Our laboratory customers sample, store, freeze and pour culture media and buffers, and want a bottle that arrives sterile and is used once. We need a square, see-through 2000 mL media bottle with a screw cap.

1. Volume is 100,000 a year. Aim for 3.00 euros ex works with cap, and at most 150,000 euros of tooling.
2. Capped, it fits a storage cell 130 mm square and 310 mm high. Empty with cap, it weighs at most 400 g.
3. The user reads the level in 100 mL steps from 200 to 2000 mL, from front or back, true within 5%.
4. One gloved hand holds a full bottle for pouring while the other steadies the base. Full, it stands on a 10 degree slope.
5. The neck takes our existing ported 53B caps: 47.5 mm neck, 52.5 mm over the thread, 6 mm pitch, one start, right hand, 2.5 turns from 24 mm below the rim, lower flank 7 degrees, upper flank 30. Apart from the thread, the neck stays plain for 35 mm below the rim.
6. The filling line hangs full bottles on a fork 4 mm thick with a 48 mm slot.
7. The cap seals at 3.5 N m or less, and survives 3.8 N m from the capping machine. Closed, the bottle holds 0.12 bar for two minutes.
8. It is frozen full to -30 °C, warmed to 50 °C, and wiped with 70% ethanol.
9. It is sterilised in its bag by gamma rays at 25 to 35 kGy. No glue or metal touches the liquid.
10. We are a mid-sized plastics packaging maker with extrusion, thermoforming, compression, injection and blow moulding, a machine shop, welding, printing and cleanroom packing. Outside suppliers offer rubber parts, glass, film, metal pressings and toolmaking.

## Design

## What a full bottle has to bear

- **Weight:** 2.0 kg of liquid and 0.335 kg of bottle make 23 N, on a hand or on the filling fork.
- **Freezing:** water grows by about 9%, so 2000 mL needs at least 180 mL of room above it.
- **Pressure:** 0.12 bar on a flat wall bends it hardest at the corners. On the cap it lifts with only 21 N (0.012 MPa over 47.5 mm diameter).
- **Torque:** up to 3.5 N m by hand and 3.8 N m from the machine.

## A square body that one hand can span

I take 105 mm as the widest grip for a smaller gloved hand. A 115 mm body leaves 15 mm of play in the cell, but is too wide to hold plain.

| Choice | Option | Result | Verdict |
|---|---|---|---|
| Hold | Recess in front and back walls | 98 to 103 mm between grip floors | Chosen |
| | Handle inside the 130 mm cell | About 42 mm goes to handle and fingers; an 88 mm deep body holds 2000 mL at about 200 mm | Fits, but adds a pinched seam in the handle loop |
| | Plain body 105 mm square | About 285 mm high with cap, with just enough room for ice | Fits, but nothing stops a wet glove sliding |
| Bottle material | PETG | Clear, 303 g | Chosen |
| | Glass | 530 g or more at the same wall | Over the mass limit |
| | Polypropylene | Hazy | Level is hard to read |
| | Polycarbonate | Clear and tough | Dearer, which counts against the cost aim |
| Bottle process | Blow a tube, then turn the neck | One blow mould | Chosen |
| | Stretch-blow an injected preform | Accurate neck without turning, but a preform mould as well | Loses on tooling money |
| Seal | Soft gasket | 0.7 mm of squeeze in reserve | Chosen |
| | Lip moulded in the cap | One piece fewer | Stiffens in the freezer; needs a closer bore |

Each recess is 96 mm high and open at the same side of the bottle, so thumb and fingers face each other. Each has four finger hollows, 20 mm apart. The grip sits about 29 mm off the bottle's axis, so a full upright bottle twists the hand by 22.9 N × 28.75 mm = 0.66 N m. The second hand at the base takes that.

## Walls, corners and base

The wall is 2.2 mm. Treated as clamped at the corners, a 110.6 mm wide wall sees 0.012 × 110.6² / (2 × 2.2²) = 15 MPa at 0.12 bar, against about 50 MPa yield for PETG. A corner blown down to 1.6 mm would see 29 MPa.

Corners are where a blown tube thins. Bevelling them brings the diagonal from 163 mm, for a sharp square, to 142 mm, so a tube that fits the 45.5 mm throat stretches 3.1 times there instead of 3.6.

The base is raised 2.5 mm in the middle, which keeps the pinched seam off the bench. The 16 mm heel radius leaves a standing face out to 41.5 mm from the axis. With the centre of mass about 100 mm up, the full bottle tips at about 20 degrees, allowing for the liquid's shift.

## Reading the level

Both scales have 19 marks, long at every 200 mL. Bare marks would have to be counted, so each long one has its figure beside it. The 2000 mL mark is set to one side and lies 178 mm up. 100 mL takes 8.5 mm of plain body and about 9 mm beside the grips. Placing marks to the nearest 0.5 mm costs at most 3 mL, or 1.5% at the 200 mL mark. The brim holds about 2380 mL.

## A neck for two kinds of cap and a fork

The 53B thread is 2.65 mm wide at its root, less than two 1.85 mm neck walls, so it blows solid. The lathe then bores the neck straight to 43.8 mm and faces the rim, because a blown bore dips behind the thread and a gasket needs a flat rim.

Apart from the thread, the neck is plain for 36 mm below the rim. The support ring under it is 60 mm across. The fork gets a 5.5 mm ledge on each side, and 6.1 mm of height between ring and shoulder at the edge of its slot.

## Sealing within a hand's torque

The gasket is 4 mm thick and is squeezed to 3.3 mm (17.5%) over the last 42 degrees of turn. It reaches past the rim by 0.75 mm outside and 1.4 mm inside. Silicone changes shape but hardly volume, so most of it lies open on the inside, where it can bulge.

I estimate 170 N on the rim. With friction of 0.2 in the thread and 0.5 on the rim, that takes 170 × (0.24 × 25.5 + 0.5 × 22.8) = about 3 N m. The gasket is also the cap's stop: the skirt stays 6 mm above the support ring.

Only the gasket's foot is held, 0.25 mm wider than its groove, and a 0.6 mm bead in the cap stops it falling out. No glue is needed.

Four lobes reach 38 mm from the axis. At the limit of 3.5 N m, two of them take 46 N each. The 48 ribs alone would leave a wet glove to hold by friction.

## Materials and processes at 100,000 a year

| Piece | Material | Process | What it asks of the shape |
|---|---|---|---|
| Bottle | PETG | Blow moulding, then turning | One grip and one scale in each mould half; sloping grip ends; 1 degree of draft on the sides |
| Cap | PP medical | Injection moulding on an unscrewing core | Hollow lobes; draft both ways from a parting line 16 mm up; ribs and lobes that stop the cap turning with the core |
| Gasket | Silicone, 30 Shore A | Compression moulding | No undercut; parting off both sealing faces |

The cap's thread is formed on the core. It is drawn plain at its 52.9 mm major diameter, with only the lead-in shown. No catalogue piece is used; the gasket comes from an outside rubber moulder, and irradiation is an outside service.

## Order of assembly

1. Rinse the bottle neck down with ionised air, inspect it and leak test it.
2. Push the gasket, foot first, past the bead onto its seat.
3. Screw the closure on with a torque-limited chuck shaped to the lobes.
4. Bag, pack and irradiate.

## Check against the brief

| Need | Verdict |
|---|---|
| 1 Cost and tooling | Not costed. A single blow mould, PETG and a two-piece closure serve it. Piece price and all tooling must be worked out before release. |
| 2 Cell and mass | Size met: 115 of 130 mm square, 273 of 310 mm high. Mass is 335 g as drawn; blown bottles are to be weighed with the corners asked for under need 8. |
| 3 Scale | Steps met on both faces. Figures stand at every 200 mL. Accuracy to be tested by weighing water. |
| 4 Holding; slope | Holding to be tested with users. Tipping on the slope met: about 20 degrees. Sliding is to be tested: 10 degrees needs friction of 0.18, even when wet. |
| 5 Ported caps | Sizes met: 47.5 mm neck, 52.5 mm thread, 6 mm pitch, 2.5 turns from 24 mm down, 36 mm plain for 35 mm. Fit to be tested. |
| 6 Fork | Met: 6.1 mm of height for 4 mm, and a 45.5 mm throat for the 48 mm slot. |
| 7 Torque and leak | To be tested. The estimate is 3 N m. At 3.8 N m the neck thread's root sees 0.6 MPa in shear, even on one turn. |
| 8 Temperature and ethanol | Room for ice met: 2180 of 2380 mL. Freezing while closed is missed on paper: rigid walls would trap about 0.8 bar at 0 °C, or 101 MPa in the wall against about 50 MPa yield, and 0.6 bar at -30 °C, and the real ones bow. The body must grow: 30 mm more still fits the cell, and its air cuts the 0.8 bar to about 0.24 bar, or 30 MPa. Warming while closed is missed: 50 °C can raise about 0.2 bar, so the cap must be loosened. That opens a sterile bottle, so the die must be shaped to extrude the tube thicker only where it forms the corners. This is to keep the drawn 2.2 mm there, where 0.2 bar gives 25 MPa; at 1.6 mm it would give 48 MPa, nearly PETG's yield even when cool. How much PETG bears for hours at 50 °C has still to be found, so the miss stands; if it is under 25 MPa, the walls must be thicker. Closed bottles must come through both -30 °C and 50 °C before release. Wiping to be tested. |
| 9 Gamma; wetted materials | Gamma dose to be tested. No glue or metal: met. |

These weak spots remain:

- Turning leaves chips in a bottle that must be clean, hence the rinse and inspection.
- Blown corners can come out thin, hence the 2.2 mm asked of them under need 8.
- A wet rim has less friction, so the same torque squeezes the gasket harder. How far it goes at 3.8 N m is open, and may call for a hard stop in the cap.
- PETG would deform in an autoclave.

design.py (build123d, millimetres) builds the pieces and their assembly, and ends with product, the parts list, where each made piece names the folder of its shop programs. Its other words: bodies: what moves as one, the first standing still; joins: how the copies of a body hold; joints: a tree, each at 0 in the pose drawn; holds_by: the pair that keeps a setting, or hand, or load; stops: copies that meet at the end of a range; order: each copy with the way it comes from, and how far; show: about six seconds of the product at work; comes_out: pulls right out; carries: the load of its use; yearly: how many are made in a year; spec: the ratings, loads, sizes and flows of such a product; lead: screwed in along its way.

FILE: design.py
import math
from functools import cache

from build123d import *


DRAFT = 1  # on the cap (twice that on its crown), and on the bottle's sides from the seam

# Bottle body
WIDTH, HEIGHT = 115, 266
WALL = 2.2
BEVEL, CORNER_R, HEEL_R = 14.5, 18, 16
SEAM_R = 300  # blends the drafted halves of each side
SHOULDER_Z = 198.5  # where the shoulder's cone meets the middle of a wall
SHOULDER_SLOPE, SHOULDER_R = 30, 17
PUSH_UP_D, PUSH_UP_H, PUSH_UP_RAMP, PUSH_UP_R = 74, 2.5, 14, 15
DIMPLE_D = 9

# Grips, in the front and back walls
GRIP_X, GRIP_Z, GRIP_H = 4, 58, 96
GRIP_DEPTH = 8.5
GRIP_RAMP, GRIP_FLOOR_R, GRIP_EDGE_R = 10, 11, 4
FINGERS, FINGER_PITCH, FINGER_RIDGE, FINGER_R = 4, 20, 3, 14

# Scales: the level of each 100 mL from 200 to 2000, by the inside volume; 2380 mL to the brim
MARKS = [21, 29.5, 38, 46.5, 55, 63.5, 72.5, 81.5, 90.5, 99, 108, 117, 126, 134.5, 143.5, 152.5, 161, 169.5, 178]
MARK_LONG, MARK_SHORT, MARK_W, MARK_DEPTH, MARK_DRAFT = 11, 5, 1, 0.3, 30
FRONT_SCALE_X, BACK_SCALE_X = -35, 1.5
FIGURE_SIZE, FIGURE_GAP = 5, 1  # beside the long marks; drawn straight, but the mould slopes their sides like the marks'

# Throat and support ring, which has a step on top
THROAT_D, THROAT_R, THROAT_Z = 45.5, 8, 223.5
RING_D, RING_Z, RING_H, RING_EDGE, RING_EDGE_R, RING_ROOT_R = 60, 225, 3.5, 1.2, 0.5, 1
STEP_D, STEP_FOOT, STEP_TOP, STEP_R = 51, 2, 3, 0.4

# Neck, finish 53B: a solid right-hand buttress thread of one start, on a straight bore
NECK_D = 47.5
BORE_D, RIM_R = 43.8, 0.5  # bored and faced after blowing
TAPER_FOOT, TAPER_TOP, TAPER_R = 224.5, 227, 3  # where the throat's bore widens to the neck's
THREAD_D, PITCH, TURNS = 52.5, 6, 2.5
CREST_W, CREST_R, LOAD_FLANK, LEAD_FLANK = 0.9, 0.3, 7, 30
THREAD_FOOT = 242
THREAD_TOP = THREAD_FOOT + TURNS * PITCH

# Cap outside, with heights from the skirt's lower edge
CAP_Z, CAP_H = 233, 40
SKIRT_D, PARTING, PARTING_STEP = 59.5, 16, 0.1
CROWN_D, CROWN_Z, CROWN_R = 54, 30.5, 5
LOBES, LOBE_TURN = 4, 20
LOBE_R, LOBE_W, LOBE_FLANK = 38, 13, 29
LOBE_TOP, LOBE_UNDER, LOBE_UNDER_SLOPE = 26.5, 18.5, 33
LOBE_BLEND, LOBE_CORNER_R, LOBE_EDGE_R, LOBE_ROOT_R = 10, 1.5, 1, 4
LOBE_WALL = 1.8
GUSSET_T, GUSSET_R, GUSSET_EDGE_R = 3, 12, 0.5
GUSSET_TOP, GUSSET_FOOT = (28, 37), (34, 29.7)  # radius, height
RIBS, LONG_RIBS, RIB_FOOT, RIB_TOP = 48, 5, 2.8, 26.8
RIB_R, RIB_END_R, RIB_SUNK = 1, 0.75, 0.4
GATE_WELL_D, GATE_WELL_H = 5, 0.4  # the well round the gate

# Cap inside
ROOF, LOBE_ROOF, MOUTH_D, LEAD = 3, 2.5, 54, 0.6
# The 53B thread runs through all its turns with crests of 49.5, 1.5 over the neck's flank. It is formed on the core and
# drawn plain at its major diameter; only its lower lead-in is modelled, 0.02 under the neck's flank
CAP_THREAD_D = THREAD_D + 0.4
LEAD_IN_D, LEAD_IN_TURNS, LEAD_IN_Z = 51, 0.25, THREAD_FOOT - CAP_Z - 0.02
CAP_THREAD_FOOT, CAP_THREAD_TOP = THREAD_FOOT - CAP_Z - PITCH / 2, THREAD_TOP - CAP_Z + PITCH / 3
SEAT_D, SEAT_R = 49.4, 0.3
SPIGOT_D, SPIGOT_WALL, SPIGOT_H = 40, 1.5, 1.2  # backs the gasket's foot only, and ends above the rim
BEAD, BEAD_W, BEAD_LEAD = 0.6, 0.5, 1.2  # in the crown's bore: holds the gasket up, and passes the neck by 0.35

# Gasket, at its free size. Only its foot is pinched, between spigot and crown; the rest lies open and bulges inward
GASKET_D, GASKET_BORE, GASKET_T, GASKET_R = 49, 41, 4, 0.3
FOOT_D, FOOT_BORE, FOOT_T, FOOT_BLEND = SEAT_D + 0.2, SPIGOT_D - 0.3, 0.8, 0.5  # 5% wider than its groove
SQUEEZE = 0.7  # 170 N on the rim at 2.9 N m; 10% at 1.6 N m, 15% at 2.5, 25% at the rated 4.3
SEAT_Z = HEIGHT - CAP_Z + GASKET_T - SQUEEZE


def tan(degrees):
    return math.tan(math.radians(degrees))


def shoulder_z(r):
    """Height of the bottle's shoulder at radius r."""
    return SHOULDER_Z + (WIDTH / 2 - r) * tan(SHOULDER_SLOPE)


def grip_recess():
    """The front grip: a rippled floor between three ramps, open at the corner."""
    face, mid = -WIDTH / 2, GRIP_Z + GRIP_H / 2
    floor, out, run = face + GRIP_DEPTH, face - GRIP_DEPTH, GRIP_H / 2 + GRIP_RAMP
    ripple = [(floor - FINGER_RIDGE * (k % 2), mid + (k - FINGERS + 1) * FINGER_PITCH / 2) for k in range(2 * FINGERS - 1)]
    with BuildPart() as recess:
        with BuildSketch(Plane.YZ) as side:
            Polygon((out, mid - run), (floor, GRIP_Z + GRIP_RAMP), *ripple,
                    (floor, GRIP_Z + GRIP_H - GRIP_RAMP), (out, mid + run), align=None)
            fillet(side.vertices().filter_by_position(Axis.Y, GRIP_Z, GRIP_Z + GRIP_H), FINGER_R)
        extrude(amount=WIDTH / 2, both=True)
        ramp = Plane((GRIP_X, face, 0), z_dir=(GRIP_DEPTH, -GRIP_RAMP, 0))
        split(bisect_by=ramp)
        fillet(recess.faces().filter_by(ramp)[0].edges().sort_by(Axis.Y)[1:], GRIP_FLOOR_R)
    return recess.part


@cache
def body_form():
    """The outside of the body, up to the throat."""
    recess = grip_recess()
    flat = WIDTH / 2 - BEVEL
    corner = [(WIDTH / 2 - flat * tan(DRAFT), flat + flat * tan(DRAFT)), (flat, WIDTH / 2)]
    back = [(WIDTH / 2, 0), *corner, *[(-x, y) for x, y in corner[::-1]]]
    throat = (THROAT_D / 2, shoulder_z(THROAT_D / 2))
    base = [(PUSH_UP_D / 2 - PUSH_UP_RAMP, PUSH_UP_H), (PUSH_UP_D / 2, 0)]
    with BuildPart() as body:
        with BuildSketch() as plan:
            Polygon(*back, *[(-x, -y) for x, y in back], align=None)
            fillet(plan.vertices().filter_by(lambda v: v.Y), CORNER_R)
            fillet(plan.vertices().filter_by_position(Axis.Y, -1, 1), SEAM_R)
        extrude(amount=THROAT_Z)
        with BuildSketch(Plane.XZ) as side:
            Polygon((0, PUSH_UP_H), *base, (WIDTH, 0), (WIDTH, shoulder_z(WIDTH)), throat,
                    (THROAT_D / 2, THROAT_Z), (0, THROAT_Z), align=None)
            fillet(side.vertices().sort_by_distance(throat)[0], THROAT_R)
            fillet([side.vertices().sort_by_distance(p)[0] for p in base], PUSH_UP_R)
        revolve(axis=Axis.Z, mode=Mode.INTERSECT)
        shoulder = body.faces().filter_by(GeomType.CONE).sort_by(Axis.Z)[-1]
        fillet(shoulder.edges().filter_by(lambda e: e.bounding_box().max.Z < SHOULDER_Z + 1), SHOULDER_R)
        fillet(body.faces().sort_by(Axis.Z)[0].outer_wire().edges(), HEEL_R)
        add([recess, recess.mirror(Plane.XZ)], mode=Mode.SUBTRACT)
        fillet(body.edges(Select.NEW), GRIP_EDGE_R)
    return body.part


def ridge(root, crest, turns):
    """A buttress ridge with round ends. Its loaded flank starts at z = 0, and faces down on a neck, up in a cap."""
    way = math.copysign(1, crest - root)
    foot, tip = ((r - THREAD_D / 2) * tan(LOAD_FLANK) for r in (root, crest))
    with BuildSketch(Plane.XZ) as tooth:
        Polygon((root, foot), (crest, tip), (crest, tip + way * CREST_W),
                (root, tip + way * CREST_W + (crest - root) * tan(LEAD_FLANK)), align=None)
        fillet(tooth.vertices().filter_by_position(Axis.X, crest - 0.1, crest + 0.1), CREST_R)
    section = tooth.sketch.face()
    quarter = Solid.sweep(section, Helix(PITCH, PITCH / 4, crest), is_frenet=True)
    start, end = (Solid.revolve(section, 90, Axis((root, 0, 0), (0, 0, z))) for z in (-way, way))
    *places, last = [Pos(Z=k * PITCH / 4) * Rot(Z=90 * k) for k in range(round(4 * turns) + 1)]
    return [start, *[place * quarter for place in places], last * end]


def neck_form(top=HEIGHT):
    """The outside of the neck, from the throat upward."""
    throat, neck, step, ring = (d / 2 for d in (THROAT_D, NECK_D, STEP_D, RING_D))
    roots = [(throat, RING_Z), (neck, RING_Z + RING_H)]
    steps = [(step, RING_Z + STEP_FOOT), (step, RING_Z + STEP_TOP)]
    thread = ridge(neck - CREST_R, THREAD_D / 2, TURNS)
    with BuildPart() as finish:
        with BuildSketch(Plane.XZ) as side:
            Polygon((0, THROAT_Z), (throat, THROAT_Z), roots[0], (ring, RING_Z), (ring, RING_Z + RING_EDGE), *steps,
                    roots[1], (neck, top), (0, top), align=None)
            fillet(side.vertices().group_by(Axis.X)[-1], RING_EDGE_R)
            fillet([side.vertices().sort_by_distance(p)[0] for p in steps], STEP_R)
            fillet([side.vertices().sort_by_distance(p)[0] for p in roots], RING_ROOT_R)
        revolve(axis=Axis.Z)
        with Locations((0, 0, THREAD_FOOT)):
            add(thread)
    return finish.part


def scale_marks():
    """Both scales with their figures, each with its 2000 mL mark set aside, and the dimple in the base."""
    front = Plane((FRONT_SCALE_X, -WIDTH / 2, 0), x_dir=(1, 0, 0), z_dir=(0, -1, 0))
    back = Plane((BACK_SCALE_X, WIDTH / 2, 0), x_dir=(-1, 0, 0), z_dir=(0, 1, 0))
    with BuildPart() as marks:
        with BuildSketch(front, back):
            for k, z in enumerate(MARKS):
                with Locations((MARK_LONG if z == MARKS[-1] else 0, z)):
                    Rectangle(MARK_SHORT if k % 2 else MARK_LONG, MARK_W, align=(Align.MIN, Align.CENTER))
        extrude(amount=-MARK_DEPTH, taper=MARK_DRAFT)
        with BuildSketch(front, back):
            for k, z in enumerate(MARKS[::2]):
                with Locations(((2 * MARK_LONG if z == MARKS[-1] else MARK_LONG) + FIGURE_GAP, z)):
                    Text(str(200 * (k + 1)), font_size=FIGURE_SIZE, font_style=FontStyle.BOLD, align=(Align.MIN, Align.CENTER))
        extrude(amount=-MARK_DEPTH)
        with Locations((0, 0, PUSH_UP_H)):
            Cylinder(DIMPLE_D / 2, 2 * MARK_DEPTH)
    return marks.part


def make_bottle():
    body, neck, marks = body_form(), neck_form(), scale_marks()
    throat, bore = THROAT_D / 2 - WALL, BORE_D / 2
    with BuildPart() as bottle:
        add(body)
        offset(amount=-WALL, openings=bottle.faces().sort_by(Axis.Z)[-1])
        add(neck)
        with BuildSketch(Plane.XZ) as side:
            Polygon((0, THROAT_Z), (throat, THROAT_Z), (throat, TAPER_FOOT), (bore, TAPER_TOP), (bore, HEIGHT), (0, HEIGHT), align=None)
            fillet(side.vertices().filter_by_position(Axis.Y, TAPER_FOOT, TAPER_TOP), TAPER_R)
        revolve(axis=Axis.Z, mode=Mode.SUBTRACT)
        fillet(bottle.edges().group_by(Axis.Z)[-1], RIM_R)
        add(marks, mode=Mode.SUBTRACT)
    return bottle.part


def skirt_r(z):
    """The lower skirt narrows from the parting line downward."""
    return SKIRT_D / 2 + (z - PARTING) * tan(DRAFT)


def lobe_top(r):
    return CROWN_Z + (LOBE_TOP - CROWN_Z) * (r - CROWN_D / 2) / (LOBE_R - CROWN_D / 2)


def lobe_under(r):
    return LOBE_UNDER - (LOBE_R - r) * tan(LOBE_UNDER_SLOPE)


def lobe_plan(inset=0):
    """A lobe's outline, from well inside the skirt to its tip."""
    root, tip = SKIRT_D / 3, LOBE_R - inset
    half = LOBE_W / 2 - inset * tan(45 - LOBE_FLANK / 2)
    end = math.sqrt(tip**2 - half**2)
    wide = half + (tip - root) * tan(LOBE_FLANK)
    with BuildSketch() as plan:
        with BuildLine():
            Polyline((end, half), (root, wide), (root, -wide), (end, -half))
            ThreePointArc((end, -half), (tip, 0), (end, half))
        make_face()
    return plan.sketch


def lobe_pocket():
    """The hollow of one lobe, open downward."""
    plan = lobe_plan(LOBE_WALL)
    foot, head = lobe_under(SKIRT_D / 2) - LOBE_ROOT_R, lobe_top(SKIRT_D / 2) - LOBE_ROOF
    with BuildPart() as pocket:
        with BuildSketch(Plane.XY.offset(foot)):
            add(plan)
        extrude(amount=CROWN_Z - foot, taper=DRAFT)
        with BuildSketch(Plane.XZ):
            Polygon((skirt_r(foot) + PARTING_STEP, foot), (LOBE_R, foot), (LOBE_R, LOBE_TOP - LOBE_ROOF),
                    (skirt_r(head) + PARTING_STEP, head), align=None)
        revolve(axis=Axis.Z, mode=Mode.INTERSECT)
    return pocket.part


def lobed_collar():
    """The upper skirt with its hollow lobes."""
    lobe, pocket = lobe_plan(), lobe_pocket()
    low, high, far = SKIRT_D / 2 - 0.5, CROWN_D / 2 - 1, LOBE_R + 2
    with BuildPart() as collar:
        with BuildSketch(Plane.XY.offset(PARTING)) as plan:
            Circle(SKIRT_D / 2 - PARTING_STEP)
            with PolarLocations(0, LOBES):
                add(lobe)
            fillet(plan.vertices().sort_by_distance((0, 0, 0))[:2 * LOBES], LOBE_BLEND)
            fillet(plan.vertices().sort_by_distance((0, 0, 0))[-2 * LOBES:], LOBE_CORNER_R)
        extrude(amount=PARTING, taper=DRAFT, both=True)
        with BuildSketch(Plane.XZ) as side:
            Polygon((0, PARTING / 2), (low, PARTING / 2), (low, lobe_under(low)), (far, lobe_under(far)),
                    (far, lobe_top(far)), (high, lobe_top(high)), (0, lobe_top(high)), align=None)
            fillet(side.vertices().sort_by_distance((low, lobe_under(low)))[0], LOBE_ROOT_R)
        revolve(axis=Axis.Z, mode=Mode.INTERSECT)
        fillet(collar.faces().sort_by(Axis.Z)[-2].outer_wire().edges(), LOBE_EDGE_R)
        under = collar.faces().filter_by(lambda f: f.bounding_box().max.Z < LOBE_UNDER + 0.1)
        fillet([e for e in under.edges() if sum(e in f.edges() for f in under) == 1], LOBE_EDGE_R)
        with PolarLocations(0, LOBES):
            add(pocket, mode=Mode.SUBTRACT)
    return collar.part


def gusset():
    """A concave web from the crown down onto a lobe."""
    root, toe = CROWN_D / 2 - 2, GUSSET_FOOT[0] + 0.2
    with BuildPart() as web:
        with BuildSketch(Plane.XZ):
            with BuildLine():
                RadiusArc(GUSSET_TOP, GUSSET_FOOT, -GUSSET_R)
                Polyline(GUSSET_FOOT, (toe, LOBE_TOP), (root, CROWN_Z - 1), (root, GUSSET_TOP[1] + 0.4), GUSSET_TOP)
            make_face()
        extrude(amount=GUSSET_T / 2, both=True)
        fillet(web.edges().filter_by(lambda e: e.center().X > root + 1 and e.center().Z > lobe_top(e.center().X) - 0.5), GUSSET_EDGE_R)
    return web.part


def rib(*stations):
    """A half-round grip rib with round ends, through (radius, height) stations above its foot."""
    with BuildPart() as bead:
        with BuildSketch(Plane.XZ) as side:
            Polygon((0, RIB_FOOT), (RIB_END_R, RIB_FOOT), *stations, (0, stations[-1][1]), align=None)
            fillet(side.vertices().filter_by(lambda v: v.X > 0.1 and abs(v.Y - PARTING) > 1), RIB_END_R - 0.1)
        revolve(axis=Axis.Z)
    return Pos(SKIRT_D / 2 - RIB_SUNK) * Rot(Z=180) * bead.part


def make_cap():
    collar, web = lobed_collar(), gusset()
    long_rib = rib((RIB_R, PARTING), (RIB_END_R, RIB_TOP))
    short_rib = rib((RIB_R, lobe_top(SKIRT_D / 2) - LOBE_ROOF + RIB_R))  # runs up into a lobe's hollow
    each, lean = RIBS // LOBES, tan(2 * DRAFT)
    crown = (CROWN_D / 2 - (CAP_H - CROWN_Z) * lean, CAP_H)
    mouth, thread, bore, spigot = MOUTH_D / 2, CAP_THREAD_D / 2, SEAT_D / 2, SPIGOT_D / 2
    tip, ceiling, catch = SEAT_Z - SPIGOT_H, CAP_H - ROOF, SEAT_Z - GASKET_T
    well = (spigot - SPIGOT_WALL - (ceiling - tip) * lean, ceiling)
    bead = [(bore, catch - BEAD - BEAD_W - BEAD_LEAD), (bore - BEAD, catch - BEAD - BEAD_W), (bore - BEAD, catch - BEAD), (bore, catch)]
    seat = [(bore, SEAT_Z), (spigot, SEAT_Z), (spigot, tip), (spigot - SPIGOT_WALL, tip)]
    lead_in = ridge(thread + CREST_R, LEAD_IN_D / 2, LEAD_IN_TURNS)
    with BuildPart() as cap:
        with BuildSketch(Plane.XZ) as side:
            Polygon((0, 0), (skirt_r(0), 0), (SKIRT_D / 2, PARTING),
                    (CROWN_D / 2 + (CROWN_Z - PARTING) * lean, PARTING), crown, (0, CAP_H), align=None)
            fillet(side.vertices().sort_by_distance(crown)[0], CROWN_R)
        revolve(axis=Axis.Z)
        add(collar)
        add([Rot(Z=k * 360 / RIBS) * (long_rib if abs(k % each - each / 2) < LONG_RIBS / 2 else short_rib) for k in range(RIBS)])
        with PolarLocations(0, LOBES):
            add(web)
        # Mouth, 53B thread, bead, gasket seat and spigot
        with BuildSketch(Plane.XZ) as room:
            Polygon((0, 0), (mouth + LEAD, 0), (mouth, LEAD), (mouth - CAP_THREAD_FOOT * tan(DRAFT), CAP_THREAD_FOOT - LEAD),
                    (thread, CAP_THREAD_FOOT), (thread, CAP_THREAD_TOP), (bore + BEAD_LEAD * lean, CAP_THREAD_TOP + thread - bore),
                    *bead, *seat, well, (0, ceiling), align=None)
            fillet(room.vertices().sort_by_distance(well)[0], SPIGOT_WALL)
            fillet([room.vertices().sort_by_distance(p)[0] for p in (*bead[1:], *seat)], SEAT_R)
        revolve(axis=Axis.Z, mode=Mode.SUBTRACT)
        with Locations(Pos(Z=LEAD_IN_Z) * Rot(Z=-LOBE_TURN)):
            add(lead_in)
        with Locations((0, 0, CAP_H)):
            Cone(GATE_WELL_D / 2 - 2 * GATE_WELL_H, GATE_WELL_D / 2 + 2 * GATE_WELL_H, 2 * GATE_WELL_H, mode=Mode.SUBTRACT)
    return cap.part


def make_gasket():
    """Its sealing face lies on z = 0."""
    foot, waist = GASKET_T - FOOT_T, GASKET_T - FOOT_T - FOOT_BLEND
    inner, outer = ([(d / 2, 0), (d / 2, waist), (foot_d / 2, foot), (foot_d / 2, GASKET_T)]
                    for d, foot_d in ((GASKET_BORE, FOOT_BORE), (GASKET_D, FOOT_D)))
    with BuildPart() as gasket:
        with BuildSketch(Plane.XZ) as side:
            Polygon(*outer, *inner[::-1], align=None)
            fillet(side.vertices(), GASKET_R)
        revolve(axis=Axis.Z)
    return gasket.part


CAP_THREAD = {"male": False, "d": CAP_THREAD_D, "pitch": PITCH, "from": [0, 0, CAP_THREAD_FOOT], "to": [0, 0, CAP_THREAD_TOP]}

# The cap's angles from tight
UNSEALED = 360 * SQUEEZE / PITCH  # the gasket leaves the rim
FREE = 360 * TURNS  # the threads part

LOBE_TIP = Vector(LOBE_R, 0, CAP_Z + (LOBE_UNDER + LOBE_TOP) / 2).rotate(Axis.Z, LOBE_TURN)
FINGER_HOLLOW = [WIDTH / 4, GRIP_DEPTH - WIDTH / 2, GRIP_Z + (GRIP_H + FINGER_PITCH) / 2]
SEAL = ["Gasket-1", "Bottle-1"]
TWIST = {"joint": "cap", "grip": "Cap-1", "at": LOBE_TIP, "hold": "Bottle-1", "by": [SEAL, ["Cap-1", "Bottle-1"]], "source": "worked"}
PLACE = {"mate": "53B neck", "grip": "Cap-1", "at": LOBE_TIP, "hold": "Bottle-1", "by": ["weight of the cap"], "source": "worked"}
CARRY = {"mate": "bottle", "grip": "Bottle-1", "at": FINGER_HOLLOW, "from": 0, "source": "worked"}

product = {
    "name": "Square media bottle, 2000 mL",
    "yearly": 100000,
    "pieces": {
        "Bottle": {"folder": "bottle", "material": "PETG", "finish": "clear"},
        "Cap": {"folder": "cap", "material": "PP medical", "finish": "#e6e3df plastic", "threads": [CAP_THREAD]},
        "Gasket": {"folder": "gasket", "material": "silicone", "finish": "white rubber"},  # platinum-cured, 30 Shore A
    },
    "bodies": {"bottle": ["Bottle-1"], "cap": ["Cap-1", "Gasket-1"]},
    "joins": [["Gasket-1", "Cap-1", "press"]],  # its foot is pressed into the seat, behind the bead
    "joints": [{"name": "cap", "type": "screw", "on": "bottle", "moves": "cap", "at": [0, 0, HEIGHT], "axis": [0, 0, 1],
                "pitch": PITCH, "range": [0, FREE], "comes_out": True, "holds_by": SEAL}],
    "stops": [{"joint": "cap", "at": 0, "between": SEAL}],  # the cap ends on its seal
    "carries": [{"on": ["Bottle-1"], "newtons": 20}],  # 2 L of liquid
    "order": [{"put": ["Bottle-1"]},
              {"group": "closure", "steps": [{"put": ["Cap-1"]}, {"put": ["Gasket-1"], "from": [0, 0, -1], "travel": CAP_H}]},
              {"put": ["@closure"], "from": [0, 0, 1], "travel": CAP_H, "lead": PITCH, "at": [0, 0, HEIGHT]}],
    "show": [{"move": {"cap": UNSEALED}, "seconds": 0.8}, {"move": {"cap": FREE}, "seconds": 2.2},
             {"move": {"cap": UNSEALED}, "seconds": 2.2}, {"move": {"cap": 0}, "seconds": 0.8}],
    "spec": {
        "size": [WIDTH, WIDTH, CAP_Z + CAP_H],
        "grams": 335,  # 239 cm3 of PETG at 1.27, with cap and gasket
        "mates": [],  # the neck takes 53B caps, a size of the bottle makers' own
        "wetted": ["Bottle-1", "Cap-1", "Gasket-1"], "meets": ["water", "ethanol"],  # sterilised by gamma rays, never autoclaved
        "range_c": [-40, 70], "bar": 0.14,  # a leak test's pressure; there is no vent, so it is warmed with the cap loosened
        "loads": [{"in": "Bottle-1", "bar": 0.14}, {"joint": "cap", "newton_metres": 4.3}],
        "acts": [
            {"act": "lift", **CARRY, "to": 100, "by": ["weight"], "curve": [[0, 0], [1, 3.3], [100, 3.3]]},
            {"act": "screw cap open", **TWIST, "from": 0, "to": FREE, "curve": [[0, 1600], [UNSEALED / 2, 750], [UNSEALED, 30], [FREE, 10]]},
            {"act": "take cap away", **PLACE, "from": 0, "to": 25, "curve": [[0, 0.3], [25, 0.3]]},
            {"act": "raise full", **CARRY, "to": 150, "by": ["weight of 2 L of liquid"], "curve": [[0, 0], [1, 22.6], [150, 22.6]]},
            # Degrees of tilt away from the palm, against N mm about the line through both grips; the liquid runs from 70 to 110
            {"act": "tilt and pour", **CARRY, "to": 120, "by": ["weight of the liquid that is left"],
             "curve": [[0, -660], [30, -370], [60, 15], [75, 180], [90, 105], [100, 0], [120, 55]]},
            {"act": "set cap on neck", **PLACE, "from": 25, "to": 0, "curve": [[25, -0.3], [0, -0.3]]},
            {"act": "screw cap close", **TWIST, "from": FREE, "to": 0, "curve": [[FREE, 10], [UNSEALED, 30], [UNSEALED / 2, 1350], [0, 2900]]},
        ],
    },
}

if __name__ == "__main__":
    assembly = Compound(children=[
        Location((0, 0, 0)) * make_bottle(),  # Bottle-1
        Location((0, 0, CAP_Z), (0, 0, LOBE_TURN)) * make_cap(),  # Cap-1
        Location((0, 0, HEIGHT - SQUEEZE)) * make_gasket(),  # Gasket-1
    ])
